We build storage arrays for databases that read and write small records all day, and the drives set the pace. We need a 3.5-inch hard drive with a SAS plug, turning at 15,000 rpm, for the carriers that our customers already own.

1. Capacity: at least 500 GB formatted. Today's heads and disks store 3.2 GB per square centimetre of recorded surface.
2. Speed: average seek of 4 ms or less, settling included.
3. Bay (SFF-8301): 101.6 ± 0.25 mm at the widest point, at most 147 mm long and 26.1 mm high.
4. Mounting: 6-32 UNC holes. Four in the bottom, 95.25 mm apart across the drive, at 41.28 and 85.73 mm from the plug end. Three in each side, 6.35 mm above the bottom, at 28.5, 70.1 and 130.1 mm.
5. Plug: SFF-8482, 29 contacts, placed to SFF-8323. The tongue's centre is 3.5 mm above the bottom and 20.68 mm right of the centre line, seen from the plug end with the bottom up.
6. Power: 5 V and 12 V, 20 W at most while working. The host blows air past the drive.
7. Mass: 750 g at most.
8. Duty: day and night for five years, beside other drives that shake the rack as they seek.
9. Power may fail at any moment, and the recorded surfaces must survive it.
10. Handling, switched off: 200 g for 2 ms in any direction, and 15,000 rad/s² for 2 ms about any axis. Disks must not shift, and heads must not touch a recorded surface.
11. The inside stays clean from sea level to 3,000 m.
12. Volume: 1,000,000 a year. Factory cost: 85 dollars or less, bought parts included.
13. Maker: a precision metalwork and drive assembly plant. It can't etch metal parts, and its board line places parts on one face only.

**Design reasoning**

**How many disks, and how large**

Capacity, height and power settle the disks together. A 70 mm disk gives a recorded band from about 20 to 33.5 mm radius, which is π(3.35² − 2.0²) = 22.7 cm² a face. Eight faces at 3.2 GB/cm² make 581 GB. Three disks make 436 GB and miss the target. A fifth, at my pitch of 3.8 mm, takes the 25.8 mm body to 29.6 mm.

Two 95 mm disks would hold at least as much. But air drag grows with nearly the fifth power of diameter: (95/70)^4.6 is about 4, so two such disks drag twice as hard as my four. I allow 8 W for the motor, most of it drag. That becomes about 16 W, and with some 6 W in the actuator's coil the 20 W are gone. Four disks of 70 mm it is.

At 3.8 mm pitch, disks 1.27 mm thick leave gaps of 2.53 mm. An arm 1.0 mm thick has 0.765 mm on each side. The suspension's root and its swage plate take 0.25 mm of that, so 0.515 mm stays free.

**Holding the pack at 15,000 rpm**

Five years are 3.9 × 10¹⁰ turns. I buy a motor with an oil-film bearing, since balls would roll on their races all that time. Its shaft stands still and is held at both ends, by base and cover.

A ring of small screws could clamp the disks, but each screw pulls its own dent into the top disk. One threaded clamp presses evenly. Disks and spacers weigh 4 × 11.5 + 3 × 3.4 = 56 g, which at 200 g is 110 N sideways. With 1400 N of clamp force and friction of 0.15 I have 210 N. A washer keyed to the hub keeps the turning clamp off the first disk, and a wire ring under the clamp's lip trims the balance.

**Moving eight heads in 4 ms**

A straight carriage has to move its whole mass, and every jolt along its track pushes it off position. A rotary actuator balanced about its pivot ignores such jolts. I put the pivot 42.3 mm from the spindle and the heads 32.5 mm from the pivot. A swing of 34° takes them from beyond the rim to 18.8 mm radius.

The arms are one comb of 6061 aluminium, cut from an extruded slug. Five stacked arms would add up their thickness errors. The coil is aluminium wire, because copper would weigh 3.3 times as much.

With 120 turns, an assumed 0.8 T, and legs working from about 11 to 26 mm radius, torque is 2 × 120 × 0.8 × (0.026² − 0.011²)/2 = 0.053 N m per ampere. At 2 A, with an estimated inertia of 2.0 × 10⁻⁶ kg m², a third of the 24° data sweep takes 2√(0.140 × 2.0 × 10⁻⁶/0.106) = 3.25 ms before settling.

Two neodymium magnets face the coil across 0.4 mm each, on steel yokes 3 mm thick. Rubber tubes on posts between the yokes stop the fork at both ends of its swing.

**Where the heads go when power fails**

Heads could land on a bare inner band of the disk, but then they rest on it during shipping. I use an acetal ramp at the rim. Each suspension ends in a tab that climbs it, and the parked sliders sit 37.8 mm from the spindle, clear of the 35 mm rim.

A return spring would fight every seek. The four disks alone hold ½ × 3.2 × 10⁻⁵ × 1571² = 39 J, so the motor can act as a generator and drive the arms home.

A magnet latch then holds a steel striker with an estimated 1.05 N at 33.5 mm, or 0.035 N m. The handling case asks for 2.0 × 10⁻⁶ × 15,000 = 0.030 N m. Coil torque falls to about 0.029 N m per ampere at the stops, so just over 1.2 A breaks the latch.

**Eight soft suspensions without etching**

Each suspension is a 0.05 mm flexure welded to a 0.1 mm load beam, both in spring-hard 301. The slider must tilt freely, which asks for two very thin strips beside it. They would normally be etched; here they are ground to 0.02 mm.

**One casting, one clean room**

Cut from a billet, the base would start as 383 cm³, or 1.03 kg, of aluminium, and most of that would become chips. The cost target rules that out. Die-cast A380 needs cutting only at rails, seats, holes, threads and one keyway. Zinc also casts well, but the 2.5 mm floor alone would grow from about 100 to 245 g, more than the mass limit can spare.

The cover is 0.8 mm stainless sheet with six screws at its edge and one into each shaft. A soft EPDM bead seals the rim. Inside, the disks drive air round a side channel and through a felt filter. A 1.2 mm vent behind a carbon breather evens out the pressure.

The board lies outside, in the host's air, with all its parts on the outer face. Only plug and flex socket are in the model yet. The board's inner face is free for a foam cushion and for the sprung contacts of a sealed feedthrough. The plug's blades lie supported in a moulded tongue and need no spring, so plated brass serves and helps the cost.

I buy motor, pivot cartridge, disks, sliders, coil, magnets, head flex, feedthrough, breather, flex socket, ramp bush, washers and screws.

**Order of assembly**

Motor and lead bushes go into the base, then disks, spacers, washer, clamp and balance ring. The ramp follows, then the lower yoke with its magnet and one post. The head stack is built outside and soldered to its flex and feedthrough, lowered in with its heads spread, and swung onto the ramp. Next come the flex bracket, the second post, the lower yoke's screws, the rubber stops, the upper yoke with its latch, the filter and the cover. Last, from the other side, come seals, cushion, board and motor leads.

**Check against the brief**

1. Capacity: met on area, 581 GB at the stated density against 500 GB; formatting's share is to be worked out.
2. Seek: to be tested. 3.25 ms leaves 0.75 ms for settling.
3. Bay: met, 101.6 × 146.2 × 25.8 mm against 101.6 × 147 × 26.1 mm. Draft narrows the sides to 101.2 mm at the rails' feet.
4. Mounting holes: met, on the given positions.
5. Plug: met, 29 contacts, tongue in the given place.
6. Power: 16.6 W budgeted of 20 W, only 1.8 W of it for the board's chips. These must be chosen, then it is to be tested.
7. Mass: met, 640 g of 750 g.
8. Five years' duty and a shaking rack: to be tested.
9. Power failure: of the 39 J, a full swing at 2 A takes 12.4 W for some 9 ms, or 0.11 J. The circuit for it has yet to be drawn; the retreat is to be tested.
10. Handling: the clamp and latch sums hold, but rebound off the rubber stop must be added; the whole drive is to be tested.
11. Clean inside: filtered and vented; leakage is to be tested up to 3,000 m.
12. Volume and cost: casting and moulding suit a million a year; grinding eight million flexures isn't shown to, and needs a trial run. Not costed, which must be done piece by piece; the casting, the one-sided board and the brass contacts serve the aim.
13. Maker's limits: no metal part is etched; that one board face holds all the chips isn't shown, and they must be laid out.

Three more points stay open. Ground strips are sensitive: at 0.025 mm instead of 0.02 they are twice as stiff, so their tolerance must be set. Six edge screws let the gasket's squeeze fall from 27% to an estimated 18% midway between them; if it leaks there, the rim needs more screws. And the coil is weakest at the stops, just where the latch must be broken: 2 A give 0.058 N m against 0.035, so the latch's real pull must be measured.

design.py (build123d, millimetres) builds the pieces and their assembly, and ends with product, the parts list, where each made piece names the folder of its shop programs. Its other words: bodies: what moves as one, the first standing still; joins: how the copies of a body hold; joints: a tree, each at 0 in the pose drawn; holds_by: the pair that keeps a setting, or hand, or load; stops: copies that meet at the end of a range; cables: drawn only; order: each copy with the way it comes from, and how far; show: about six seconds of the product at work; flexes: a piece that bends as the hinge; bends: pressed aside as the other moves; part_of: the larger machine; in_place: wound, tied or threaded where it sits; yearly: how many are made in a year; spec: the ratings, loads, sizes and flows of such a product; turn: leaves its place by turning; tools: tool points with their payload. Part 1 of 2:

FILE: design.py
"""3.5-inch 15,000 rpm SAS hard drive. It lies on its cover, board up, plug toward -y."""
from functools import cache
from math import asin, cos, degrees, radians, sin, tan

from build123d import *


# Envelope and mounting holes: SFF-8301, 6-32 UNC
WIDTH, LENGTH, HEIGHT = 101.6, 146.2, 25.8
UNC, M25, M3, CLAMP_THREAD = (3.5, 0.794), (2.5, 0.45), (3, 0.5), (10, 0.5)  # diameter, pitch
SCREW_HEAD, PLUG_HEAD, HEAD_FLOOR = (5, 1), (4.2, 0.9), 0.4  # of the screws: diameter, height; what is left under the recess
BOTTOM_HOLES = [(s * 47.625, y) for y in (41.28, 85.73) for s in (-1, 1)]
SIDE_HOLES_Y, SIDE_HOLES_Z = (28.5, 70.1, 130.1), HEIGHT - 6.35

# Levels of the base, from the ends of its corner posts
COVER_SEAT, DECK, PARTING, SHELF, FLOOR, BACK, BOSS_TOP = 2.8, 4.4, 15.0, 15.3, 19.5, 22.0, 25.3
PIVOT_SEAT, BEARING_SEAT, STUD_END, RECESS_FLOOR, PLUG_STEP = 15.8, 19.3, 21.3, 24.1, 19.3
STOCK, DRAFT = 0.3, 2.5
SPINDLE, PIVOT = (0, 101.3), (0, 59)

# Back of the base
RAIL_X, HOLE_BOSS_R, RAIL_END = 48.7, 3.3, 137.5
RAIL_SCALLOPS = [(45.3, 23), (45.3, 75), (-45.3, 20), (-45.3, 75)]
BOSS_R, BOSS_FLAT_Y, WELL_R, SHROUD_R = 26.5, 77.3, 36.1, 38.4
MOTOR_RECESS = [(6.6, 70, 0), (6.6, 89, 3), (13.2, 95.5, 8), (13.2, 104.7, 4.5), (5.6, 104.7, 0.6), (5.6, 116.9, 5.5)]
CORNER_POCKET, CORNER_POCKET_FLOOR = (-43, -17, 114.7, 142.7), 10.5
SIDE_POCKET = [(-47.8, 111, 0.9), (-47.8, 90, 0.9), (-43.2, 90, 0.9), (-37.9, 111, 2)]
PLUG_POCKET = [(-48.2, -5), (48.2, -5), (48.2, 5.6), (44, 5.6), (42, 7), (39.6, 7.7), (-0.4, 7.7), (-2.6, 5.6), (-48.2, 5.6)]
NOTCH_W, DATUM_PAD, DATUM_Z = 25.5, (0, 140.4), 23.0

# Inside of the base
BAY = [(47.5, 5.3, 22), (47.5, 62, 30), (35.6, 107.3, 0)]
WALL_X, WALL_Y, WALL_R, WALL_T, WALL_END = 41.9, 12.6, 18, 2.6, 64
FILTER, FILTER_GAP, COOLING_SLOT = (33, 11, 1.5), 28, (50, 58)
AIR_GUIDE = [(-37, 43.5), (-29.5, 56)]
BREATHER = [(19, 138.5), (19, 134.2), (27.5, 128.1), (33.5, 120.3), (37, 112), (46.5, 112), (46.5, 118), (40.5, 128), (33.5, 138.5)]
SQUARE_POCKET, DATE_GRID = [(39.8, 97.5), (46.8, 97.5), (46.8, 109.8), (37.2, 109.8)], (-34.5, 129)

# Cored from the far end and the +x side, to keep the walls even: from, to, low, high, depth
END_CORES = [(38.5, 45.2, 6.5, 19.5, 11.5), (23, 36, 6.5, 19.5, 4.5), (-16, 17, 6.3, 12.7, 5.5)]
SIDE_CORES = [(89.5, 95, 6.5, 19.5, 7), (73, 83, 6.5, 13.5, 5)]
CORNER_CORE = [(34, 2), (45.5, 2), (45.5, 6.2), (38.5, 6.2)]  # under the plug
CORNER_POSTS = [(s * 48, y) for y in (2.8, LENGTH - 2.8) for s in (-1, 1)]
CORNER_SCREWS = [(s * 47.6, y) for y in (9.5, 137.7) for s in (-1, 1)]
MIDDLE_SCREWS, LONG_PAD_END = BOTTOM_HOLES[2:], (40.5, 141.2)

# Cover and gaskets
COVER_T, COVER_W, COVER_L, COVER_NOTCH = 0.8, 100.6, 145.2, 5.3
PANEL_W, PANEL_Y, PANEL_R, PANEL_SLOPE, DIMPLE_DEPTH, DIMPLE_R = 79, (14, 138), 18, 30, 1.1, 3.6
SHAFT_TOP, VENT, VENT_D, LABEL_T = DIMPLE_DEPTH + COVER_T, (43, 116), 1.2, 0.1
BEAD = [(49, 3.6, 23.5), (49, 62, 30), (42.9, 86.5, 5), (48.4, 95, 5), (48.4, 120, 8), (34, 141.5, 8)]
BEAD_W, BEAD_H, WALL_BEAD_H, BEAD_TAPER = 1.5, 2.2, 1.9, 8  # 35 Shore A; the rim is squeezed 0.6 at the screws, 0.39 midway between them

# Disk pack
DISKS, DISK_D, DISK_BORE, DISK_T, DISK_PITCH, FIRST_DISK = 4, 70, 25, 1.27, 3.8, 5.0
DISK_Z = [FIRST_DISK + k * DISK_PITCH for k in range(DISKS)]
SPACER_D, SPACER_BORE, SPACER_T = 29, 25.02, DISK_PITCH - DISK_T
CLAMP_H, CLAMP_RELIEF_D, CLAMP_RELIEF, LIP_H, LIP_D, LIP_ROOT_D = 2, 26, 0.2, 0.7, 26.2, 27.6
TAB_WASHER_T, TAB_WASHER_BORE, TAB_W, TABS_APART = 0.3, 25.1, 2, 22.6
BALANCE_WIRE, BALANCE_R, BALANCE_GAP = 0.6, 13.1, 60  # rings with gaps to 120 degrees take out up to 0.67 g mm
SPANNER_HOLE, SPANNER_R = (1.2, 1.5), 3.65
CLAMP_FACE, SHAFT_D, MOTOR_BORE, LEAD_D, LEAD_HOLE = FIRST_DISK - DISK_T / 2 - TAB_WASHER_T, 5, 10, 0.8, 2.5
NOSE_Z = (CLAMP_FACE - CLAMP_H + 0.1, CLAMP_FACE + 0.05)
LEADS = [(9 * sin(radians(a)), -9 * cos(radians(a))) for a in (-78, -39, 39, 78)]
LEAD_BUSH_L = RECESS_FLOOR - BEARING_SEAT - 0.6  # leaves room for its gate at the inner end

# Actuator, about its pivot: the coil lies toward +x, the arms toward -x
PARKED, SWING = -31, 34
ARM_Z, ARM_T = [FIRST_DISK + (k - 0.5) * DISK_PITCH for k in range(DISKS + 1)], 1.0
COMB_Z, MIDDLE = (ARM_Z[0] - ARM_T / 2, ARM_Z[-1] + ARM_T / 2), (ARM_Z[0] + ARM_Z[-1]) / 2
HUB_R, PIVOT_D, ARM_L, TIP_R, SWAGE_D, FLEX_PAD = 6.7, 10, 23.5, 2.5, 2, 5
PILOT, SLEEVE_FLANGE = (4, 1.2), (11.4, 0.4)  # diameter, height
ARM_HOLES = [(-11, 2.8), (-15.5, 2.8), (-19.3, 2), (-ARM_L, SWAGE_D)]
FLANK = degrees(asin((HUB_R - TIP_R) / ARM_L))
FORK_W, FORK_L, COIL_T, GLUE_GAP = 10.75, 35.4, 2.4, 0.2
COIL = [(8.2, 3.9, 2), (25, 12.1, 6.5), (29, 4, 6)]
COIL_WINDOW = [(12.4, 1.3, 0.6), (23.1, 6.5, 2.3), (24.8, 3, 1.8)]  # leaves room for 16 layers of wire
FORK = [(0, -2), (4.2, -4), (22.6, -12.9, 5), (29.5, -FORK_W, 3), (32.5, -FORK_W), (FORK_L, FORK_W), (26.2, FORK_W, 2), (22.6, 12.9, 5), (4.2, 4), (0, 2)]
FORK_MOUTH = [(22, 5.6), (FORK_L + 1, 9.6)]
STRIKER_X, STRIKER = 33.5, (4, 6, 0.6)  # on the fork's tip, outside the magnets' field

# Suspension, from its swage hole, +z toward its disk
LEAF_T, LEAF_R, LEAF_HOLE, SLIDER, SLIDER_X, LIFT = 0.05, 0.6, 2.05, (0.85, 0.7, 0.23), 9, 0.18
LEAF_RISE = (SPACER_T - ARM_T) / 2 - LIFT - SLIDER[2] - LEAF_T
LEAF_PLAN = [(-2.3, 2.3, 1), (4.6, 2.3, 1), (7.4, 0.75, 1), (10.4, 0.75, 0.2)]
LEAF_WINDOW = [(2.8, 1.8, 0.1), (4.3, 1.8, 0.1)]
OUTRIGGER_X, OUTRIGGER_Y, OUTRIGGER_T = (SLIDER_X - 1.1, SLIDER_X + 1.1), 0.55, 0.02
GIMBAL_SLOT = [(8.4, 0.4), (OUTRIGGER_X[1], 0.4), (OUTRIGGER_X[1], OUTRIGGER_Y), (OUTRIGGER_X[0], OUTRIGGER_Y)]
BEAM_T, BEAM_STEP, TAB_BACK = 0.1, 0.07, 0.28  # the tab lies so far behind the arm's face
PIP_R, PIP_H, TROUGH_R, TROUGH_H, TROUGH_X = 0.2, 0.1, 0.25, 0.12, (11.8, 13.05)
BEAM_PLAN = [(4.4, 2.2, 0.2), (7.6, 0.9, 1), (9.6, 0.8, 0.2), (9.9, 0.3, 0.1), (13.4, 0.3, 0.1)]
LEAF_JOGS, BEAM_JOGS = [(2.6, LEAF_RISE, 15)], [(6.9, -BEAM_STEP, 10), (10.2, BEAM_STEP - LEAF_RISE - TAB_BACK, 30)]  # where, how high, how steep
PLATE, PLATE_T, COLLAR_H = 4.6, 0.2, 0.45

# Voice coil motor
YOKE_T, MAGNET_T, AIR_GAP, YOKE_HOLE = 3, 3, 0.4, 3.1
YOKE_GAP = COIL_T + 2 * (AIR_GAP + MAGNET_T)
YOKE_SEATS = (MIDDLE - YOKE_GAP / 2, MIDDLE + YOKE_GAP / 2 + YOKE_T)
MAGNET_R, MAGNET_ARC, MAGNET_SEEK = (10.5, 27), 86, SWING / 2  # its poles part under the coil at that angle of seek
POST_D, POST_L, SPIGOT_D, SPIGOTS, STOP_D = 3.6, YOKE_GAP - 0.2, 2.94, (2.7, 4.7), 6.4
POST_PROFILE = [(0, -SPIGOTS[0]), (SPIGOT_D / 2 - 0.2, -SPIGOTS[0]), (SPIGOT_D / 2, 0.2 - SPIGOTS[0]), (SPIGOT_D / 2, 0), (POST_D / 2, 0), (POST_D / 2, POST_L),
                (SPIGOT_D / 2, POST_L), (SPIGOT_D / 2, POST_L + SPIGOTS[1] - 0.2), (SPIGOT_D / 2 - 0.2, POST_L + SPIGOTS[1]), (0, POST_L + SPIGOTS[1])]
YOKE_SCREWS, BOTTOM_YOKE_SCREWS, YOKE_DIMPLES = [(32.5, 68), (-6, 33)], [(26.2, 61.9), (10.5, 29.5)], [(22, 55.5), (10, 38.5), (27, 32.5)]
TOP_YOKE = [(10.5, 57), (12.5, 63), (20, 64.5), (26, 68.5), (29.5, 73), (36, 72.8), (40, 64), (40, 37.5), (29, 23.5), (25, 27.5), (21, 26), (21, 20),
            (11, 20), (8.5, 23.5), (6, 20), (-5.5, 20), (-5.5, 27), (-9.8, 30), (-9.8, 41), (-6.5, 45), (2, 48.5), (7.5, 52)]
BOTTOM_YOKE = [(10.5, 58), (21, 66.8), (27.2, 67), (39.2, 59.2), (39.2, 42), (21, 20), (-4.5, 20), (-4.5, 27), (-1.8, 30), (-1.8, 49), (7.5, 52)]
LATCH_GAP, LATCH_MAGNET = 0.8, (3, 3, 5)
LATCH = (STRIKER_X, FORK_W + STRIKER[2] + LATCH_GAP)

# Ramp, about the pivot with +x along the parked arms
RAMP_X, RAMP_Y, RAMP_SCREW, RAMP_SEAT, RAMP_LUG = (35.3, 37.3, 40), (-5.1, 2), (40, 7), 9, 3
RAMP_LUG_Y, RAMP_LUG_W = (1, 11.2), 5.6
RAMP_SLOPE, RAMP_DETENT, RAMP_SLOT = (1.8, 0.48), 0.06, 1.68  # run and rise; the slot round each disk
RAMP_KEY_Y, RAMP_KEYWAY, BUSH_D, BUSH_BORE = (10.4, 12.4), (2.5, 1.2), 3.6, 2.6

# Head flex, its bracket and the feedthrough
FLEX_T, FLEX_X, FLEX_Y, BRACKET_T = 0.1, -26, (26, 38), 1.5
FLEX_LOOP = [(-15.2, 61.8), (-23.3, 61.3), (-27.9, 54.6), (-27.4, 46.3)]  # 42 long, so that it bends to no less than R5
BRACKET_SCREWS, FEEDTHROUGH, FEED_WINDOW, FEED_PITCH = [(-21, 26.5), (-19, 49.5)], (-20, 38), (4, 12), (1.6, 1)
FEED_BEAD_H, FEED_FLANGE = 1.6, FLOOR - 1.2

# Board
BOARD_Z, BOARD_T, BOARD_X, BOARD_HOLE = 22.5, 1.0, 47.6, 2.7
BOARD_TOP = BOARD_Z + BOARD_T
BOARD_SCREWS = [(-39, 94.5), (45.3, 75), (-10, 47), (45.2, 23), (-34.3, 27.7)]
PLUG_SCREWS = [(-42.7, 9.8), (42.7, 9.8)]
BOARD_EDGE = [(-BOARD_X, 6), (-2, 6), (-0.3, 7.7), (39.4, 7.7), (42, 7), (43.5, 6), (BOARD_X, 6), (BOARD_X, 36), (43.6, 38.5), (43.6, 44), (BOARD_X, 46.5),
              (BOARD_X, 71), (48.6, 73), (48.6, 77), (BOARD_X, 79.3), (17.5, 79.3), (12, 76.4), (-13, 76.4, 4), (-27.4, 84.6, 24), (-27.4, 99.3), (-43.6, 99.3),
              (-43.6, 83), (-BOARD_X, 80.5), (-BOARD_X, 46.5), (-43.6, 44), (-43.6, 38.5), (-BOARD_X, 36)]
SOCKET, SOCKET_PITCH, MOTOR_FLEX_T = (0, 72.2), 1.0, 0.2
MOTOR_FLEX = [(2.5, -28.5, 0.3), (2.5, -16, 3), (6, -11, 3), (11.8, -5, 6), (11.8, 2.3, 3), (5.4, 2.3, 0.5), (5.4, -5.4, 5.3)]

# Plug: SFF-8482, placed as in SFF-8323; levels from the board's face
PLUG_X, TONGUE_Z, TONGUE_W, TONGUE_T, TONGUE_L, MOUTH_W, KEY_W = 20.68, HEIGHT - 3.5 - BOARD_TOP, 33.39, 1.23, 4.9, 37.2, 4.9
GUIDE_W, GUIDE_H, GUIDE_FLARE, SKIRT_W = 41.13, 2.4, 0.7, 42.73  # the channels for the backplane's guide posts
PLUG_TOP, PLUG_BOTTOM, PLUG_BAR, EAR_SEAT = 1.7, -3.7, 7.2, 0.8
CONTACT_T, CONTACT_R, CONTACT_END, TIP_LONG, TIP_SHORT = 0.2, 0.6, 11.2, 0.4, 0.9
PINS = {f"S{k + 1}": PLUG_X - 15.875 + 1.27 * k for k in range(7)} | {f"P{k + 1}": PLUG_X - 1.905 + 1.27 * k for k in range(15)}
KEY_X = (PINS["S7"] + PINS["P1"]) / 2
PORT_PINS = {f"S{k + 8}": KEY_X + 0.8 * (k - 3) for k in range(7)}
MAKES_FIRST = {"S1", "S4", "S7", "S8", "S11", "S14", "P3", "P4", "P5", "P6", "P7", "P10", "P12", "P13"}  # grounds and pre-charge


def about_pivot(point, angle):
    """Where a point of the actuator lies when that stands at this angle."""
    return tuple(Vector(PIVOT) + Vector(point).rotate(Axis.Z, angle))[:2]


STOPS = [about_pivot((27.5, FORK_W + STOP_D / 2), PARKED), about_pivot((31, -FORK_W - STOP_D / 2), PARKED - SWING)]
RAMP_POST, RAMP_HEEL = (about_pivot((RAMP_SCREW[0], y), PARKED + 180) for y in (RAMP_SCREW[1], RAMP_LUG_Y[1]))
KEYWAY = [about_pivot((RAMP_SCREW[0], y), PARKED + 180) for y in (RAMP_KEY_Y[0] - 0.1, RAMP_KEY_Y[1] + 1.5)]

# Machined seats inside the base: places, level, diameter, the level that they rise from
SEATS = [(CORNER_POSTS, 0, 4.4, DECK), (CORNER_SCREWS, COVER_SEAT, 5.2, DECK), (YOKE_SCREWS, YOKE_SEATS[0], 5.4, FLOOR), (BRACKET_SCREWS, SHELF, 5.5, FLOOR),
         ([*STOPS, *BOTTOM_YOKE_SCREWS, YOKE_DIMPLES[2]], YOKE_SEATS[1], 5.5, FLOOR), ([PIVOT], PIVOT_SEAT, 7.4, FLOOR), ([SPINDLE], BEARING_SEAT, 24, FLOOR)]
# Tapped holes along z: places, level of the mouth, way, thread, its depth, depth drilled
TAPPED = [(CORNER_SCREWS, COVER_SEAT, 1, M25, 5.5, BACK - COVER_SEAT + 0.5), (MIDDLE_SCREWS, COVER_SEAT, 1, M25, 5.5, 6.5), (YOKE_SCREWS, YOKE_SEATS[0], 1, M25, 6, 7),
          ([RAMP_POST], RAMP_SEAT, 1, M25, 6, 7), (BRACKET_SCREWS, SHELF, 1, M25, 4.3, 5.1), ([PIVOT], PIVOT_SEAT, 1, M3, 7.4, 8.2), (BOTTOM_YOKE_SCREWS, YOKE_SEATS[1], 1, M25, 4.8, 5.6),
          (BOARD_SCREWS + PLUG_SCREWS, BOARD_Z, -1, M25, 4.8, 5.6), (BOTTOM_HOLES, HEIGHT, -1, UNC, 6, 7.5)]
SIDE_TAP, SIDE_DRILL, DOWEL_HOLE, DOWEL_DEPTH = 4, 5.3, 3, 2


def mirrored(half):
    """A whole outline from its +x half."""
    return [*half, *[(-p[0], *p[1:]) for p in reversed(half)]]


def both_sides(half):
    """A whole outline from its +y half."""
    return [*[(p[0], -p[1], *p[2:]) for p in half], *reversed(half)]


def outline(points, radius=0):
    """A polygon with round corners; a third number is that corner's own radius."""
    with BuildSketch() as plan:
        Polygon(*[p[:2] for p in points], align=None)
        for x, y, *own in points:
            if r := (own or [radius])[0]:
                fillet(plan.vertices().sort_by_distance((x, y, 0))[0], r)
    return plan.sketch


def oblong(x0, x1, y0, y1, radius=0):
    return outline([(x0, y0), (x1, y0), (x1, y1), (x0, y1)], radius)


def prism(plan, z0, z1, taper=0, edge=0):
    """The plan drawn from z0 to z1, narrowing by the taper, its far edge rounded."""
    way = 1 if z1 > z0 else -1
    with BuildPart() as part:
        extrude(plan, abs(z1 - z0), dir=(0, 0, way))
        if taper:
            draft(part.faces().filter_by(Plane.XY, reverse=True), Plane((0, 0, 0), z_dir=(0, 0, way)), taper)
        if edge:
            fillet(part.edges().group_by(Axis.Z)[-1 if way > 0 else 0], edge)
    return Pos(0, 0, z0) * part.part


def disc(diameter, at=(0, 0)):
    with BuildSketch() as plan, Locations(at):
        Circle(diameter / 2)
    return plan.sketch


def rod(diameter, z0, z1, at=(0, 0), taper=0, edge=0):
    return prism(disc(diameter, at), z0, z1, taper, edge)


def turned(profile):
    """A profile of (radius, z) turned about z."""
    with BuildPart() as part:
        with BuildSketch(Plane.XZ):
            Polygon(*profile, align=None)
        revolve(axis=Axis.Z)
    return part.part


def jogged(start, jogs, end):
    """The middle line of a strip that steps from level to level."""
    points = [start]
    for x, rise, angle in jogs:
        points += [(x, points[-1][1]), (x + abs(rise) / tan(radians(angle)), points[-1][1] + rise)]
    return [*points, (end, points[-1][1])]


LEAF_LINE = jogged((LEAF_PLAN[0][0], LEAF_T / 2), LEAF_JOGS, LEAF_PLAN[-1][0])
BEAM_LINE = jogged((BEAM_PLAN[0][0], LEAF_RISE - BEAM_T / 2), BEAM_JOGS, BEAM_PLAN[-1][0])


def bent_strip(line, thickness, radius, plan):
    with BuildPart() as part:
        with BuildSketch(Plane.XZ):
            with BuildLine():
                FilletPolyline(*line, radius=radius + thickness / 2)
                offset(amount=thickness / 2, kind=Kind.INTERSECTION)
            make_face()
        extrude(amount=5, both=True)
        add(prism(plan, -5, 5), mode=Mode.INTERSECT)
    return part.part


def outside_shroud(plan, radius):
    """What lies of a plan outside the wall round the disks."""
    with BuildSketch() as rest:
        add(plan)
        add(disc(2 * SHROUD_R, SPINDLE), mode=Mode.SUBTRACT)
        fillet(rest.vertices(), radius)
    return rest.sketch


def rib(line, width):
    """The plan of a wall with round ends along a line, whose corners have the channel wall's radius."""
    with BuildSketch() as plan:
        with BuildLine():
            FilletPolyline(*line, radius=WALL_R) if len(line) > 2 else Line(*line)
            offset(amount=width / 2)
        make_face()
    return plan.sketch


def back_of_base():
    """What the die takes out between the rails."""
    top = HEIGHT + STOCK
    with BuildSketch() as pan:
        add(oblong(-RAIL_X, RAIL_X, -5, LENGTH + 5))
        with Locations(RAIL_SCALLOPS):
            Circle(4.2)
        with Locations(CORNER_SCREWS):
            Circle(1.9)
        with Locations(BOTTOM_HOLES):
            Circle(HOLE_BOSS_R, mode=Mode.SUBTRACT)
        fillet(pan.vertices(), 1.5)
    with BuildPart() as part:
        add(prism(pan.sketch, top, BACK, 3))
        add(prism(outside_shroud(oblong(*CORNER_POCKET), 1.6), BACK, CORNER_POCKET_FLOOR, DRAFT, 0.8))
        add(prism(outline(SIDE_POCKET), BACK, 8, 2))
        add(prism(outside_shroud(oblong(-NOTCH_W / 2, NOTCH_W / 2, 130, LENGTH + 5), 2), BACK, PARTING, 4, 0.8))
        for side in (-1, 1):  # the far side holes end in these
            add(prism(Pos(side * 46.4, SIDE_HOLES_Y[2]) * oblong(-2, 2, -2.6, 2.6, 1), BACK, 16.5, 4))
            add(prism(outline([(side * x, y) for x, y in CORNER_CORE], 1), BACK, 6.5, 2))
        add(prism(outline(PLUG_POCKET, 0.8), BACK, PLUG_STEP, 5))
        add(prism(oblong(-WIDTH, -RAIL_X + 1, RAIL_END, LENGTH + 5), top, HEIGHT - 0.8, 20))
    return part.part


def motor_boss():
    with BuildSketch() as plan:
        add(disc(2 * BOSS_R, SPINDLE))
        add(oblong(-BOSS_R, BOSS_R, 70, BOSS_FLAT_Y), mode=Mode.SUBTRACT)
        fillet(plan.vertices(), 8)
    with BuildPart() as part:
        add(prism(plan.sketch, BACK, BOSS_TOP, 18, 0.8))
        add(prism(outline(mirrored(MOTOR_RECESS)), BOSS_TOP, RECESS_FLOOR, 10), mode=Mode.SUBTRACT)
        with BuildSketch(Plane.YZ):  # slope toward the board
            Polygon((BOSS_FLAT_Y, BOARD_Z), (82, RECESS_FLOOR), (BOSS_FLAT_Y, RECESS_FLOOR), align=None)
        extrude(amount=6.2, both=True, mode=Mode.SUBTRACT)
    return part.part

def inside_of_base():
    """What the die takes out under the cover."""
    with BuildSketch() as bay:
        add(outline(mirrored(BAY)))
        add(disc(2 * WELL_R, SPINDLE))
    walls = [[(-FILTER_GAP / 2, WALL_Y), (-WALL_X, WALL_Y), (-WALL_X, WALL_END)], [(FILTER_GAP / 2, WALL_Y), (WALL_X, WALL_Y), (WALL_X, COOLING_SLOT[0])],
             [(WALL_X, COOLING_SLOT[1]), (WALL_X, WALL_END)]]
    shelf = [(WIDTH / 2, 0), (WIDTH / 2, 80), (WALL_X - 1.6, 80, 1.5), (WALL_X - 1.6, WALL_Y + 3.2, WALL_R - 1.6)]  # the channel's floor, over the mounting holes
    with BuildPart() as part:
        add(prism(bay.sketch, DECK, FLOOR, 1.5, 0.8))
        add(prism(outline(mirrored(shelf)), FLOOR, SHELF, DRAFT), mode=Mode.SUBTRACT)
        add([prism(rib(line, WALL_T), SHELF, DECK, 2) for line in walls], mode=Mode.SUBTRACT)
        add(prism(rib(AIR_GUIDE, WALL_T), FLOOR, 6, 2), mode=Mode.SUBTRACT)
        for at in BOARD_SCREWS[::2]:  # keep the board's screws blind
            add(rod(5.8, FLOOR, SHELF - 0.2, at, 3), mode=Mode.SUBTRACT)
        add(prism(outline(BREATHER, 1.6), DECK, FLOOR, 2, 0.8))
        add(prism(outline(SQUARE_POCKET, 2), DECK, FLOOR, 2, 0.8))
    return part.part


def side_cores(reach=1):
    """What the two slides take out, from so far outside the walls."""
    end, side = Plane((0, LENGTH, 0), (1, 0, 0), (0, -1, 0)), Plane((WIDTH / 2, 0, 0), (0, 1, 0), (1, 0, 0))
    return [[face * (prism(oblong(*box, 1.5), 0, way * depth, 3, 0.6) + prism(oblong(*box, 1.5), 0, -way * reach)) for *box, depth in cores]
            for face, way, cores in ((end, 1, END_CORES), (side, -1, SIDE_CORES))]


@cache
def base_casting():
    """The base as cast, with stock on rails and seats."""
    plan = oblong(-WIDTH / 2, WIDTH / 2, 0, LENGTH, 1.2)
    with BuildPart() as part:
        add(prism(plan, PARTING, HEIGHT + STOCK, 1))
        add(prism(plan, PARTING, DECK, 1))
        add(back_of_base(), mode=Mode.SUBTRACT)
        add(motor_boss())
        back = part.faces().filter_by_position(Axis.Z, BACK - 0.01, BACK + 0.01).sort_by(SortBy.AREA)[-1]
        boss, corner_pocket, side_pocket = back.inner_wires().sort_by(SortBy.LENGTH, reverse=True)[:3]
        far_end = back.outer_wire().edges().filter_by_position(Axis.Y, RAIL_END, LENGTH).filter_by_position(Axis.X, -45, 45)
        fillet([*corner_pocket.edges(), *far_end], 1.2)
        fillet([*boss.edges(), *side_pocket.edges()], 0.6)
        add(inside_of_base(), mode=Mode.SUBTRACT)
        add([core for cores in side_cores() for core in cores], mode=Mode.SUBTRACT)
        add(rod(5.4, PARTING, DATUM_Z + STOCK, DATUM_PAD, 3))
        for at in BOARD_SCREWS + PLUG_SCREWS:
            add(rod(5.2, BACK, BOARD_Z + STOCK, at, 10))
        for places, level, diameter, root in SEATS:
            for at in places:
                add(rod(diameter + 2 * (root - level) * tan(radians(2)), root, level - STOCK, at, 2))
        add(prism(rib([CORNER_SCREWS[3], LONG_PAD_END], 5.4), DECK, COVER_SEAT - STOCK, 5))
        add(prism(rib([RAMP_POST, RAMP_HEEL], 5.6), FLOOR, RAMP_SEAT - STOCK, 2))
        for x, y in MIDDLE_SCREWS:
            side = x / abs(x)
            add(prism(outline([(side * 50.4, y - 9.5), (side * 50.4, y + 9.5), (side * 44.3, y, 2.5)][::int(side)], 0.4), DECK, COVER_SEAT - STOCK, 5))
            for y0, y1 in ((13, 18), (128, 134)):  # gripper notches
                add(prism(Pos(side * 52, 0) * oblong(-3.4, 3.4, y0, y1, 1), DECK, 13, 2), mode=Mode.SUBTRACT)
            add(rod(4, DECK, 7, (side * 20.5, LENGTH + 0.3), 5), mode=Mode.SUBTRACT)
        with Locations(Location((*DATE_GRID, DECK), 48)), GridLocations(2.4, 2.4, 7, 3):
            add(prism(oblong(-0.9, 0.9, -0.9, 0.9), 0, 0.25, 20), mode=Mode.SUBTRACT)
    return part.part


def tapped_hole(thread, depth, drilled):
    major, core = thread[0] / 2, (thread[0] - thread[1]) / 2
    return turned([(0, -0.2), (major, -0.2), (major, depth), (core, depth), (core, drilled), (0, drilled)])


def make_base():
    with BuildPart() as part:
        add(base_casting())
        add(prism(oblong(-WIDTH, WIDTH, -1, LENGTH + 1), HEIGHT, HEIGHT + 1), mode=Mode.SUBTRACT)
        add(rod(6, DATUM_Z, DATUM_Z + 1, DATUM_PAD), mode=Mode.SUBTRACT)
        add([rod(5.4, BOARD_Z, BOARD_Z + 1, at) for at in BOARD_SCREWS + PLUG_SCREWS], mode=Mode.SUBTRACT)
        add([rod(d + 0.2, level - 1, level, at) for places, level, d, _ in SEATS for at in places], mode=Mode.SUBTRACT)
        add([prism(rib([CORNER_SCREWS[3], LONG_PAD_END], 5.6), COVER_SEAT - 1, COVER_SEAT), *[rod(22, COVER_SEAT - 1, COVER_SEAT, at) for at in MIDDLE_SCREWS]], mode=Mode.SUBTRACT)
        add([prism(rib([RAMP_POST, RAMP_HEEL], 5.6), RAMP_SEAT - 1, RAMP_SEAT), prism(rib(KEYWAY, RAMP_KEYWAY[0]), RAMP_SEAT, RAMP_SEAT + RAMP_KEYWAY[1])], mode=Mode.SUBTRACT)
        add([rod(PILOT[0] - under, PIVOT_SEAT, PIVOT_SEAT + PILOT[1] + deeper, PIVOT) for under, deeper in ((0, 0), (0.2, 0.5))], mode=Mode.SUBTRACT)
        for places, level, way, *hole in TAPPED:
            with Locations([Plane((*at, level), z_dir=(0, 0, way)) for at in places]):
                add(tapped_hole(*hole), mode=Mode.SUBTRACT)
        with Locations([Plane((side * WIDTH / 2, y, SIDE_HOLES_Z), z_dir=(-side, 0, 0)) for side in (-1, 1) for y in SIDE_HOLES_Y]):
            add(tapped_hole(UNC, SIDE_TAP, SIDE_DRILL), mode=Mode.SUBTRACT)
        add([rod(DOWEL_HOLE, YOKE_SEATS[1], YOKE_SEATS[1] + DOWEL_DEPTH, at) for at in STOPS], mode=Mode.SUBTRACT)
        with Locations(SPINDLE):
            add([rod(MOTOR_BORE, BEARING_SEAT, HEIGHT), *[rod(LEAD_HOLE, BEARING_SEAT, HEIGHT, at) for at in LEADS]], mode=Mode.SUBTRACT)
        with BuildSketch(Plane.XY.offset(FLOOR)), Locations(FEEDTHROUGH):
            SlotOverall(FEED_WINDOW[1], FEED_WINDOW[0], 90)
        extrude(amount=BACK - FLOOR, mode=Mode.SUBTRACT)
    return part.part


def cover_form(depth):
    """All that lies behind the cover's outer face (depth 0) or inner face (its thickness)."""
    flange, shift, slope = COVER_SEAT - COVER_T + depth, depth * tan(radians(PANEL_SLOPE / 2)), tan(radians(PANEL_SLOPE))
    panel, dimple = LABEL_T + depth, DIMPLE_DEPTH + depth
    with BuildPart() as part:
        add(prism(oblong(-WIDTH / 2 - 8, WIDTH / 2 + 8, -8, LENGTH + 8), flange, 15))
        add(prism(oblong(shift - PANEL_W / 2, PANEL_W / 2 - shift, PANEL_Y[0] + shift, PANEL_Y[1] - shift, PANEL_R - shift), flange, panel, 90 - PANEL_SLOPE))
        for at in (SPINDLE, PIVOT):
            add(rod(2 * (DIMPLE_R + shift + (dimple - panel) / slope), panel, dimple, at, 90 - PANEL_SLOPE), mode=Mode.SUBTRACT)
        for level, radius in ((panel, 3.2 - depth), (dimple, 2.4 + depth), (flange, 2.4 + depth)):
            fillet([e for e in part.edges().filter_by_position(Axis.X, -WIDTH / 2, WIDTH / 2).filter_by_position(Axis.Y, 0, LENGTH)
                    if abs(e.start_point().Z - level) + abs(e.end_point().Z - level) < 1e-4], radius)
    return part.part


def cover_plan():
    x, y0, y1, n = COVER_W / 2, (LENGTH - COVER_L) / 2, (LENGTH + COVER_L) / 2, COVER_NOTCH
    return outline(mirrored([(x - n, y0), (x - n, y0 + n, 2.5), (x, y0 + n), (x, y1 - n), (x - n, y1 - n, 2.5), (x - n, y1)]), 1)


def make_cover():
    with BuildPart() as part:
        add(cover_form(0))
        add(cover_form(COVER_T), mode=Mode.SUBTRACT)
        add(prism(cover_plan(), -1, 5), mode=Mode.INTERSECT)
        with Locations([*CORNER_SCREWS, *MIDDLE_SCREWS, SPINDLE, PIVOT]):
            Hole(BOARD_HOLE / 2)
        with Locations(VENT):
            Hole(VENT_D / 2)
    return part.part


def make_rim_gasket():
    line = outline(mirrored(BEAD))
    with BuildSketch() as plan:
        offset(line, BEAD_W / 2)
        add(offset(line, -BEAD_W / 2, mode=Mode.PRIVATE), mode=Mode.SUBTRACT)
    return prism(plan.sketch, 0, BEAD_H, BEAD_TAPER, 0.35)


def make_wall_gasket():
    return prism(rib(mirrored([(WALL_X, WALL_END), (WALL_X, WALL_Y)]), BEAD_W), 0, WALL_BEAD_H, BEAD_TAPER, 0.35)


def make_motor_stator():
    """The standing part of the spindle motor: shaft, flange, stud and four leads."""
    with BuildPart() as part:
        add(turned([(0, SHAFT_TOP + 5.5), (1.25, SHAFT_TOP + 5.5), (1.25, SHAFT_TOP), (SHAFT_D / 2, SHAFT_TOP), (SHAFT_D / 2, 18.5), (11, 18.5), (11, BEARING_SEAT),
                    (MOTOR_BORE / 2 - 0.015, BEARING_SEAT), (MOTOR_BORE / 2 - 0.015, RECESS_FLOOR + 0.2), (4.2, RECESS_FLOOR + 0.2), (4.2, RECESS_FLOOR), (0, RECESS_FLOOR)]))
        add([rod(LEAD_D, BEARING_SEAT, RECESS_FLOOR + 0.7, at) for at in LEADS])
    return part.part


def make_lead_bush():
    """Keeps a lead of the motor, and its pad on the flex, off the base. It is glued in flush with the recess."""
    with BuildPart() as part:
        add(rod(LEAD_HOLE - 0.04, 0, -LEAD_BUSH_L, taper=0.6))
        Hole(LEAD_D / 2 + 0.1)
    return part.part


def make_motor_hub():
    """A pin spanner holds its nose while the clamp is tightened; two slots take the washer's tabs."""
    bore, nose, seat, flange = SHAFT_D / 2 + 0.03, CLAMP_THREAD[0] / 2, DISK_BORE / 2 - 0.015, DISK_Z[-1] + DISK_T / 2
    top, shoulder = NOSE_Z
    with BuildPart() as part:
        add(turned([(bore, top), (nose, top), (nose, shoulder), (seat, shoulder), (seat, flange), (15, flange), (15, 18.45), (bore, 18.45)]))
        with PolarLocations(SPANNER_R, 4):
            add(rod(SPANNER_HOLE[0], top, top + SPANNER_HOLE[1]), mode=Mode.SUBTRACT)
        with PolarLocations(TABS_APART / 2, 2):
            add(prism(oblong(-0.2, 2, -TAB_W / 2 - 0.05, TAB_W / 2 + 0.05), shoulder, shoulder + 0.5), mode=Mode.SUBTRACT)
    return part.part


def ring(outer, bore, z0, z1):
    with BuildPart() as part:
        add(rod(outer, z0, z1))
        Hole(bore / 2)
    return part.part


def make_disk():
    return ring(DISK_D, DISK_BORE, -DISK_T / 2, DISK_T / 2)


def make_spacer():
    return ring(SPACER_D, SPACER_BORE, 0, SPACER_T)


def make_tab_washer():
    """Turns with the hub, so that the clamp slides on it and not on the first disk."""
    with BuildSketch() as plan:
        Circle(SPACER_D / 2)
        Circle(TAB_WASHER_BORE / 2, mode=Mode.SUBTRACT)
        with PolarLocations(TABS_APART / 2, 2):
            add(oblong(0, 2.4, -TAB_W / 2, TAB_W / 2, 0.3))
    return prism(plan.sketch, 0, TAB_WASHER_T)


def make_clamp():
    """A collet on its rim screws it onto the hub's nose with 4 N m; it bears over the spacers with 1400 N. Its undercut lip holds the balance ring."""
    bore, rim, relief, top = CLAMP_THREAD[0] / 2, SPACER_D / 2, CLAMP_RELIEF_D / 2, CLAMP_H + LIP_H
    return turned([(bore, CLAMP_RELIEF), (relief - CLAMP_RELIEF, CLAMP_RELIEF), (relief, 0), (rim, 0), (rim, top), (LIP_D / 2, top), (LIP_ROOT_D / 2, CLAMP_H), (bore, CLAMP_H)])


def make_balance_ring():
    """The disks are pushed to opposite sides in turn, clamped and spun; then a ring is sprung in with its gap at the heavy side."""
    with BuildPart() as part:
        with BuildSketch(Plane.XZ), Locations((BALANCE_R, 0)):
            Circle(BALANCE_WIRE / 2)
        revolve(axis=Axis.Z, revolution_arc=360 - BALANCE_GAP)
    return part.part


def flank_point(along, side=-1, out=0):
    """A point on the arms' flank, so far from where it leaves the hub."""
    a, radius = radians(FLANK), HUB_R + out
    return -radius * sin(a) - along * cos(a), side * (radius * cos(a) - along * sin(a))


def arm_plan():
    reach = ARM_L * cos(radians(FLANK))
    with BuildSketch() as plan:
        Circle(HUB_R)
        add(disc(2 * TIP_R, (-ARM_L, 0)))
        Polygon(flank_point(0), flank_point(0, 1), flank_point(reach, 1), flank_point(reach), align=None)
    return plan.sketch


def fork_plan():
    with BuildSketch() as plan:
        add(outline(FORK))
        add([offset(outline(both_sides(COIL)), GLUE_GAP, mode=Mode.PRIVATE), outline(both_sides(FORK_MOUTH))], mode=Mode.SUBTRACT)
        fillet(plan.vertices().sort_by(Axis.X)[-4:], 0.4)
    return plan.sketch


def slot_floor():
    """The slots between the arms end on the hub and on a tangent from the flex pad's end: the two ends of that tangent."""
    end = Vector(flank_point(FLEX_PAD))
    turn = 90 - degrees(asin(HUB_R / end.length))
    return tuple(end)[:2], tuple((end.normalized() * HUB_R).rotate(Axis.Z, -turn))[:2]


def make_comb():
    with BuildPart() as part:
        add(rod(2 * HUB_R, *COMB_Z))
        add(prism(outline([(0, 0), *reversed(slot_floor()), flank_point(0)]), *COMB_Z))
        add([prism(arm_plan(), z - ARM_T / 2, z + ARM_T / 2) for z in ARM_Z])
        add(prism(fork_plan(), MIDDLE - COIL_T / 2, MIDDLE + COIL_T / 2))
        for at, diameter in [((0, 0), PIVOT_D), *[((x, 0), d) for x, d in ARM_HOLES]]:
            with Locations(at):
                Hole(diameter / 2)
    return part.part


def make_pivot_shaft():
    """A slot in its top drives the stud home; the pilot finds the base's reamed bore first."""
    r, top, stud, pilot, neck = SHAFT_D / 2, SHAFT_TOP, M3[0] / 2, PILOT[0] / 2 - 0.01, PIVOT_SEAT + PILOT[1] - 0.1
    with BuildPart() as part:
        add(turned([(0, top + 5.5), (1.25, top + 5.5), (1.25, top), (3.6, top), (3.6, COMB_Z[0] + 0.95), (r, COMB_Z[0] + 0.95), (r, PIVOT_SEAT - 0.45), (3.6, PIVOT_SEAT - 0.45),
                    (3.6, PIVOT_SEAT), (pilot, PIVOT_SEAT), (pilot, neck - 0.2), (pilot - 0.2, neck), (stud, neck), (stud, STUD_END), (0, STUD_END)]))
        add(prism(oblong(-4, 4, -0.5, 0.5), top, top + 0.8), mode=Mode.SUBTRACT)
    return part.part


def make_pivot_sleeve():
    """Its flange bears on the comb and sets the heads' height."""
    bore, seat, flange, top, end = SHAFT_D / 2 + 0.03, PIVOT_D / 2 - 0.015, SLEEVE_FLANGE[0] / 2, COMB_Z[0] - SLEEVE_FLANGE[1], PIVOT_SEAT - 0.5
    return turned([(3.7, top), (flange, top), (flange, COMB_Z[0]), (seat, COMB_Z[0]), (seat, end - 0.4), (seat - 0.2, end), (bore, end), (bore, COMB_Z[0] + 1), (3.7, COMB_Z[0] + 1)])


def make_voice_coil():
    """Aluminium wire, which balances the arms about the pivot: 0.053 N m an ampere at mid stroke and 0.029 at the stops; 2 A make a mean move in 3.2 ms."""
    with BuildPart() as part:
        with BuildSketch():
            add(outline(both_sides(COIL)))
            add(outline(both_sides(COIL_WINDOW)), mode=Mode.SUBTRACT)
        extrude(amount=COIL_T / 2, both=True)
    return part.part


def make_striker():
    return prism(oblong(-STRIKER[0] / 2, STRIKER[0] / 2, -STRIKER[1] / 2, STRIKER[1] / 2, 0.4), 0, STRIKER[2])


def make_flexure():
    """Root, spring hinge and gimbal, as they sit when parked. Its tongue lies on the dimple; two thinned outriggers give 0.4 uN m a degree in pitch, 1 in roll."""
    with BuildSketch() as plan:
        add(outline(both_sides(LEAF_PLAN)))
        add([outline(both_sides(LEAF_WINDOW)), outline(both_sides(GIMBAL_SLOT)), disc(LEAF_HOLE)], mode=Mode.SUBTRACT)
    with BuildPart() as part:
        add(bent_strip(LEAF_LINE, LEAF_T, LEAF_R, plan.sketch))
        for side in (-1, 1):
            add(prism(Pos(0, side * (OUTRIGGER_Y + 0.4)) * oblong(*OUTRIGGER_X, -0.45, 0.45), LEAF_RISE + OUTRIGGER_T, 1), mode=Mode.SUBTRACT)
    return part.part


def crest(x0, x1, radius, height):
    """A round ridge from x0 to x1 that stands on z = 0; a dome if they are one."""
    with BuildPart() as part:
        with Locations(((x0 + x1) / 2, 0, height - radius)):
            if x1 > x0:
                Cylinder(radius, x1 - x0, rotation=(0, 90, 0))
        with Locations([(x, 0, height - radius) for x in {x0, x1}]):
            Sphere(radius, rotation=(0, 90, 0))
        split(bisect_by=Plane.XY)
    return part.part

def make_load_beam():
    """Carries the hinge's force to a domed dimple behind the slider, or to the lift tab, whose round trough keeps its edges off the ramp."""
    with BuildPart() as part:
        add(bent_strip(BEAM_LINE, BEAM_T, LEAF_R, outline(both_sides(BEAM_PLAN))))
        for face, form in ((LEAF_RISE - BEAM_STEP, crest(SLIDER_X, SLIDER_X, PIP_R, PIP_H)), (-TAB_BACK, crest(*TROUGH_X, TROUGH_R, TROUGH_H))):
            add(Pos(0, 0, face) * form)
            add(Pos(0, 0, face - BEAM_T) * form, mode=Mode.SUBTRACT)
    return part.part


def make_swage_plate():
    """Welded on the flexure's root; its collar is swaged into the arm."""
    with BuildPart() as part:
        add(prism(oblong(-PLATE / 2, PLATE / 2, -PLATE / 2, PLATE / 2, 1), 0, PLATE_T))
        add(rod(SWAGE_D, -COLLAR_H, 0))
        Hole((SWAGE_D - PLATE_T) / 2)
    return part.part


def make_slider():
    with BuildPart() as part:
        Box(*SLIDER, align=(Align.CENTER, Align.CENTER, Align.MIN))
    return part.part


def make_top_yoke():
    with BuildPart() as part:
        add(prism(outline(TOP_YOKE[::-1], 1.5), 0, YOKE_T))
        with Locations([*YOKE_SCREWS, *STOPS, *BOTTOM_YOKE_SCREWS]):
            Hole(YOKE_HOLE / 2)
        add([rod(4, -0.3, 0, at) for at in YOKE_DIMPLES])
        add([rod(4, YOKE_T - 0.3, YOKE_T, at) for at in YOKE_DIMPLES], mode=Mode.SUBTRACT)
    return part.part


def make_bottom_yoke():
    with BuildPart() as part:
        add(prism(outline(BOTTOM_YOKE[::-1], 2), 0, YOKE_T))
        with Locations([*STOPS, *BOTTOM_YOKE_SCREWS]):
            Hole(YOKE_HOLE / 2)
    return part.part


def make_magnet():
    """Two poles side by side, one under each leg of the coil."""
    with BuildPart() as part:
        with BuildSketch(Plane.XZ.rotated((0, 0, -MAGNET_ARC / 2))):
            add(oblong(*MAGNET_R, 0, MAGNET_T))
        revolve(axis=Axis.Z, revolution_arc=MAGNET_ARC)
    return part.part


def make_yoke_post():
    """Carries a crash stop. It slips through the bottom yoke into the base, and the top yoke holds its other end."""
    return turned(POST_PROFILE)


def make_crash_stop():
    """The yokes nip it, which keeps its post from rattling."""
    return ring(STOP_D, POST_D, 0, YOKE_GAP + 0.3)


def make_latch():
    """Glued on the top yoke in a jig, it holds a magnet in front of the parked striker."""
    (width, depth, height), foot = LATCH_MAGNET, -YOKE_GAP / 2
    with BuildPart() as part:
        add(prism(oblong(-2.9, 2.9, -0.25, 4.4, 0.5), foot, foot + 1.4, 1))
        add(prism(oblong(-2.7, 2.7, -0.05, 4.2, 0.4), foot + 1.4, height / 2, 1))
        add(prism(oblong(-width / 2 - 0.05, width / 2 + 0.05, -1, depth), -height / 2, height / 2), mode=Mode.SUBTRACT)
    return part.part


def make_latch_magnet():
    with BuildPart() as part:
        Box(*LATCH_MAGNET, align=(Align.CENTER, Align.MIN, Align.CENTER))
    return part.part


def make_ramp():
    """A finger round each disk's edge: slope, detent and the land on which the lift tabs park. It slides in along its key, and a screw clamps its bush."""
    (front, spine, back), (nose, end), land = RAMP_X, RAMP_Y, (DISK_PITCH - ARM_T) / 2 + TAB_BACK - TROUGH_H
    finger = both_sides([(nose, land - RAMP_SLOPE[1]), (nose + RAMP_SLOPE[0], land), (-2, land), (-1.4, land + RAMP_DETENT), (-0.8, land), (end - 1.2, land), (end - 0.3, land - 0.25)])
    with BuildPart() as part:
        with BuildSketch(Plane.YZ.offset(back)):
            add(oblong(nose - 0.3, end, DISK_Z[0] - 2, DISK_Z[-1] + 2, 0.3))
        extrude(amount=spine - back, taper=2)
        with BuildSketch(Plane.YZ.offset(spine)), Locations([(0, z) for z in DISK_Z]):
            Polygon(*finger, align=None)
        extrude(amount=front - spine)
        add(prism(rib([(back, y) for y in RAMP_LUG_Y], RAMP_LUG_W), RAMP_SEAT - RAMP_LUG, RAMP_SEAT))
        add(prism(rib([(back, y) for y in RAMP_KEY_Y], RAMP_KEYWAY[0] - 0.05), RAMP_SEAT, RAMP_SEAT + RAMP_KEYWAY[1] - 0.2))
        with Locations(RAMP_SCREW):
            Hole(BUSH_D / 2)
        spindle = tuple((Vector(SPINDLE) - Vector(PIVOT)).rotate(Axis.Z, -PARKED - 180))[:2]
        add([rod(DISK_D + 0.6, z - RAMP_SLOT / 2, z + RAMP_SLOT / 2, spindle) for z in DISK_Z], mode=Mode.SUBTRACT)
    return part.part


def make_ramp_bush():
    """Moulded into the ramp's lug, which its knurl holds; it takes the screw's force off the acetal."""
    return ring(BUSH_D, BUSH_BORE, 0, RAMP_LUG)


def make_head_flex():
    """Preamplifier on the comb's flank, a free loop, a tail on the bracket and a foot between that and the feedthrough."""
    heading = 180 + PARKED - FLANK
    away = Vector(0, FLEX_T / 2).rotate(Axis.Z, heading)
    start, end = (Vector(about_pivot(flank_point(along), PARKED)) + away for along in (0, FLEX_PAD))
    x, foot = FLEX_X - FLEX_T / 2, SHELF + FLEX_T
    with BuildSketch() as plan:
        with BuildLine():
            Line(start, end)
            Spline(end, *FLEX_LOOP, (x, FLEX_Y[1]), tangents=[(end - start).normalized(), (0, -1)], tangent_scalars=[1, 1])
            Line((x, FLEX_Y[1]), (x, FLEX_Y[0]))
            offset(amount=FLEX_T / 2)
        make_face()
    with BuildPart() as part:
        add(prism(plan.sketch, 6.5, 13.3))
        with Locations(Location(start - away, heading)):
            add(prism(oblong(0, FLEX_PAD, 0, FLEX_T), COMB_Z[0], COMB_Z[1]))
            add(prism(oblong(1.5, 4.5, FLEX_T, 0.7), MIDDLE - 2.5, MIDDLE + 2.5))
        add(prism(oblong(FLEX_X - FLEX_T, FLEX_X, *FLEX_Y), 5, foot))
        add(prism(oblong(FLEX_X, FEEDTHROUGH[0] + 4, FEEDTHROUGH[1] - 7, FEEDTHROUGH[1] + 7), SHELF, foot))
    return part.part


def make_bracket():
    """Between its two screws it presses the feedthrough onto its gasket."""
    (xa, ya), (xb, yb) = BRACKET_SCREWS
    with BuildPart() as part:
        add(prism(outline([(FLEX_X, ya - 5), (xb + 4, ya - 5), (xb + 4, yb + 4), (FLEX_X, yb + 4)], 1.5), 0, -BRACKET_T))
        add(prism(oblong(FLEX_X, FLEX_X + 1.5, *FLEX_Y, 0.5), -BRACKET_T, 5 - SHELF, 0.6))
        add(prism(oblong(xb + 2.3, xb + 3.7, ya + 2, yb - 3, 0.5), -BRACKET_T, -6, 1))
        add(prism(oblong(FLEX_X + 1, xb + 3, FLEX_Y[1] - 3, FLEX_Y[1] - 1.8), -BRACKET_T, -5, 1))
        with Locations(BRACKET_SCREWS):
            Hole(BOARD_HOLE / 2)
    return part.part


def round_window(margin):
    """The outline of the floor's window, so much wider all round."""
    with BuildSketch() as plan:
        SlotOverall(FEED_WINDOW[1] + 2 * margin, FEED_WINDOW[0] + 2 * margin, 90)
    return plan.sketch


def make_feedthrough():
    """Its flange carries a gasket round the floor's window; its sprung contacts press on the board's underside."""
    with BuildPart() as part:
        add(prism(round_window(2.2), SHELF + FLEX_T, FEED_FLANGE))
        add(prism(round_window(-0.05), FEED_FLANGE, BOARD_Z - 0.3))
        with GridLocations(*FEED_PITCH, 2, 10):
            add(prism(oblong(-0.4, 0.4, -0.15, 0.15), BOARD_Z - 0.3, BOARD_Z))
    return part.part


def make_feedthrough_gasket():
    with BuildSketch() as plan:
        add(round_window(0.5 + BEAD_W))
        add(round_window(0.5), mode=Mode.SUBTRACT)
    return prism(plan.sketch, 0, FEED_BEAD_H, BEAD_TAPER, 0.35)


def make_air_filter():
    return prism(oblong(-FILTER[0] / 2, FILTER[0] / 2, 0, FILTER[1], 1), 0, FILTER[2])


def make_breather():
    """Sticks on the cover all round the vent, and hangs in its pocket."""
    return prism(offset(outline(BREATHER, 1.6), -0.4), COVER_SEAT, FLOOR - 0.5, 2, 0.5)


def board_plan():
    with BuildSketch() as plan:
        add(outline(BOARD_EDGE, 0.7))
        with Locations(BOARD_SCREWS + PLUG_SCREWS):
            Circle(BOARD_HOLE / 2, mode=Mode.SUBTRACT)
    return plan.sketch


def make_board():
    return prism(board_plan(), 0, BOARD_T)


def cushion_plan():
    with BuildSketch() as plan:
        add(outline(mirrored([(41.5, 14), (41.5, 75)]), 2))
        add([outline([(-14, 42.5), (-6, 42.5), (4.5, 54), (4.5, 63.5), (-4.5, 63.5), (-14, 51)], 2), Pos(*FEEDTHROUGH) * round_window(0.7), disc(6.4, BOARD_SCREWS[4])], mode=Mode.SUBTRACT)
        add([disc(9, at) for at in BOTTOM_YOKE_SCREWS], mode=Mode.SUBTRACT)
    return plan.sketch


def make_cushion():
    return prism(cushion_plan(), 0, BOARD_Z - BACK)


def make_flex_socket():
    slot = RECESS_FLOOR - BOARD_TOP
    with BuildPart() as part:
        add(prism(outline(mirrored([(4.4, -2.8), (4.4, 0.9), (3.4, 0.9), (3.4, 1.6), (4.9, 1.6), (4.9, 2.8)])), 0, 1.6))
        add(prism(oblong(-2.6, 2.6, 0.4, 3), slot, slot + MOTOR_FLEX_T), mode=Mode.SUBTRACT)
        with Locations((0, -3.5)), GridLocations(SOCKET_PITCH, 1, 4, 1):
            add(prism(oblong(-0.15, 0.15, -0.7, 0.7), 0, 0.2))
        with Locations((0, -1.6)), GridLocations(9.6, 1, 2, 1):
            add(prism(oblong(-0.6, 0.6, -0.8, 0.8), 0, 0.2))
    return part.part


def motor_flex_plan():
    with BuildSketch() as plan:
        add(outline(mirrored(MOTOR_FLEX)))
        with Locations(LEADS):
            Circle(0.5, mode=Mode.SUBTRACT)
    return plan.sketch


def make_motor_flex():
    return prism(motor_flex_plan(), 0, MOTOR_FLEX_T)


def make_solder_bead():
    """Joins a lead of the motor to its pad on the flex."""
    with BuildPart() as part:
        add(prism(rib([(0, -0.45), (0, 0.45)], 1.9), 0, 0.8, edge=0.75))
        add(rod(LEAD_D, 0, 0.7 - MOTOR_FLEX_T), mode=Mode.SUBTRACT)
    return part.part


def make_potting():
    """Clear resin over the flex, which seals the leads' holes."""
    with BuildPart() as part:
        add(prism(offset(outline(mirrored(MOTOR_FLEX)), 0.6), 0, 0.5))
        add([prism(oblong(-BOSS_R, BOSS_R, -BOSS_R - 5, -13.5), 0, 1), prism(outline(mirrored(MOTOR_FLEX)), 0, MOTOR_FLEX_T), rod(MOTOR_BORE + 0.2, 0, 1)], mode=Mode.SUBTRACT)
        add([prism(rib([(x, y - 0.45), (x, y + 0.45)], 1.9), 0, 1) for x, y in LEADS], mode=Mode.SUBTRACT)
    return part.part


def make_shaft_seal():
    """Shuts the motor's bore; three more shut the threads of pivot and bottom yoke."""
    return rod(8, 0, LABEL_T)


def make_screw_seal():
    """Shuts a dimple of the cover, whose screw hole lies inside the gasket."""
    return rod(18, 0, LABEL_T)


def make_motor_label():
    return rod(10, 0, LABEL_T)


def make_plug_label():
    return prism(oblong(-9.1, 9.1, -4, 4, 1), 0, LABEL_T)


def contact_shape(tip, second_port):
    """Middle line and plan of a contact: a blade in the tongue, a step inside the bar, a tail on the board (z = 0)."""
    blade = TONGUE_Z + (-1 if second_port else 1) * (TONGUE_T - CONTACT_T) / 2
    line = jogged((tip, blade), [(5.4, CONTACT_T / 2 - blade, 60 if second_port else 45)], CONTACT_END)
    half = [(tip, 0.22), (CONTACT_END, 0.22)] if second_port else [(tip, 0.42), (7.9, 0.42), (8.3, 0.3), (CONTACT_END, 0.3)]
    return line, both_sides(half)


def make_contact(tip, second_port):
    line, plan = contact_shape(tip, second_port)
    return bent_strip(line, CONTACT_T, CONTACT_R, outline(plan))


def make_long_contact():
    return make_contact(TIP_LONG, False)


def make_short_contact():
    return make_contact(TIP_SHORT, False)


def make_long_port_contact():
    return make_contact(TIP_LONG, True)


def make_short_port_contact():
    return make_contact(TIP_SHORT, True)


@cache
def contacts(first, second_port):
    contact = make_contact(TIP_LONG if first else TIP_SHORT, second_port)
    return [Location((x, 0, 0), 90) * contact for pin, x in (PORT_PINS if second_port else PINS).items() if (pin in MAKES_FIRST) == first]


def all_contacts():
    return [c for second_port in (False, True) for first in (True, False) for c in contacts(first, second_port)]


def guide_channels():
    """One in each end of the mouth, flared and open behind: they take the receptacle's posts before the tongue enters."""
    with BuildPart() as part:
        for y, more in ((-1, GUIDE_FLARE), (0, GUIDE_FLARE), (1.2, 0.05), (PLUG_BAR + 0.5, -0.02)):
            with BuildSketch(Plane.XZ.offset(-y)), Locations((PLUG_X, TONGUE_Z)):
                Rectangle(GUIDE_W + 2 * more, GUIDE_H + 2 * more)
        loft(ruled=True)
        add(prism(oblong(PLUG_X - MOUTH_W / 2 + 0.2, PLUG_X + MOUTH_W / 2 - 0.2, -2, PLUG_BAR + 1), -5, 5), mode=Mode.SUBTRACT)
    return part.part
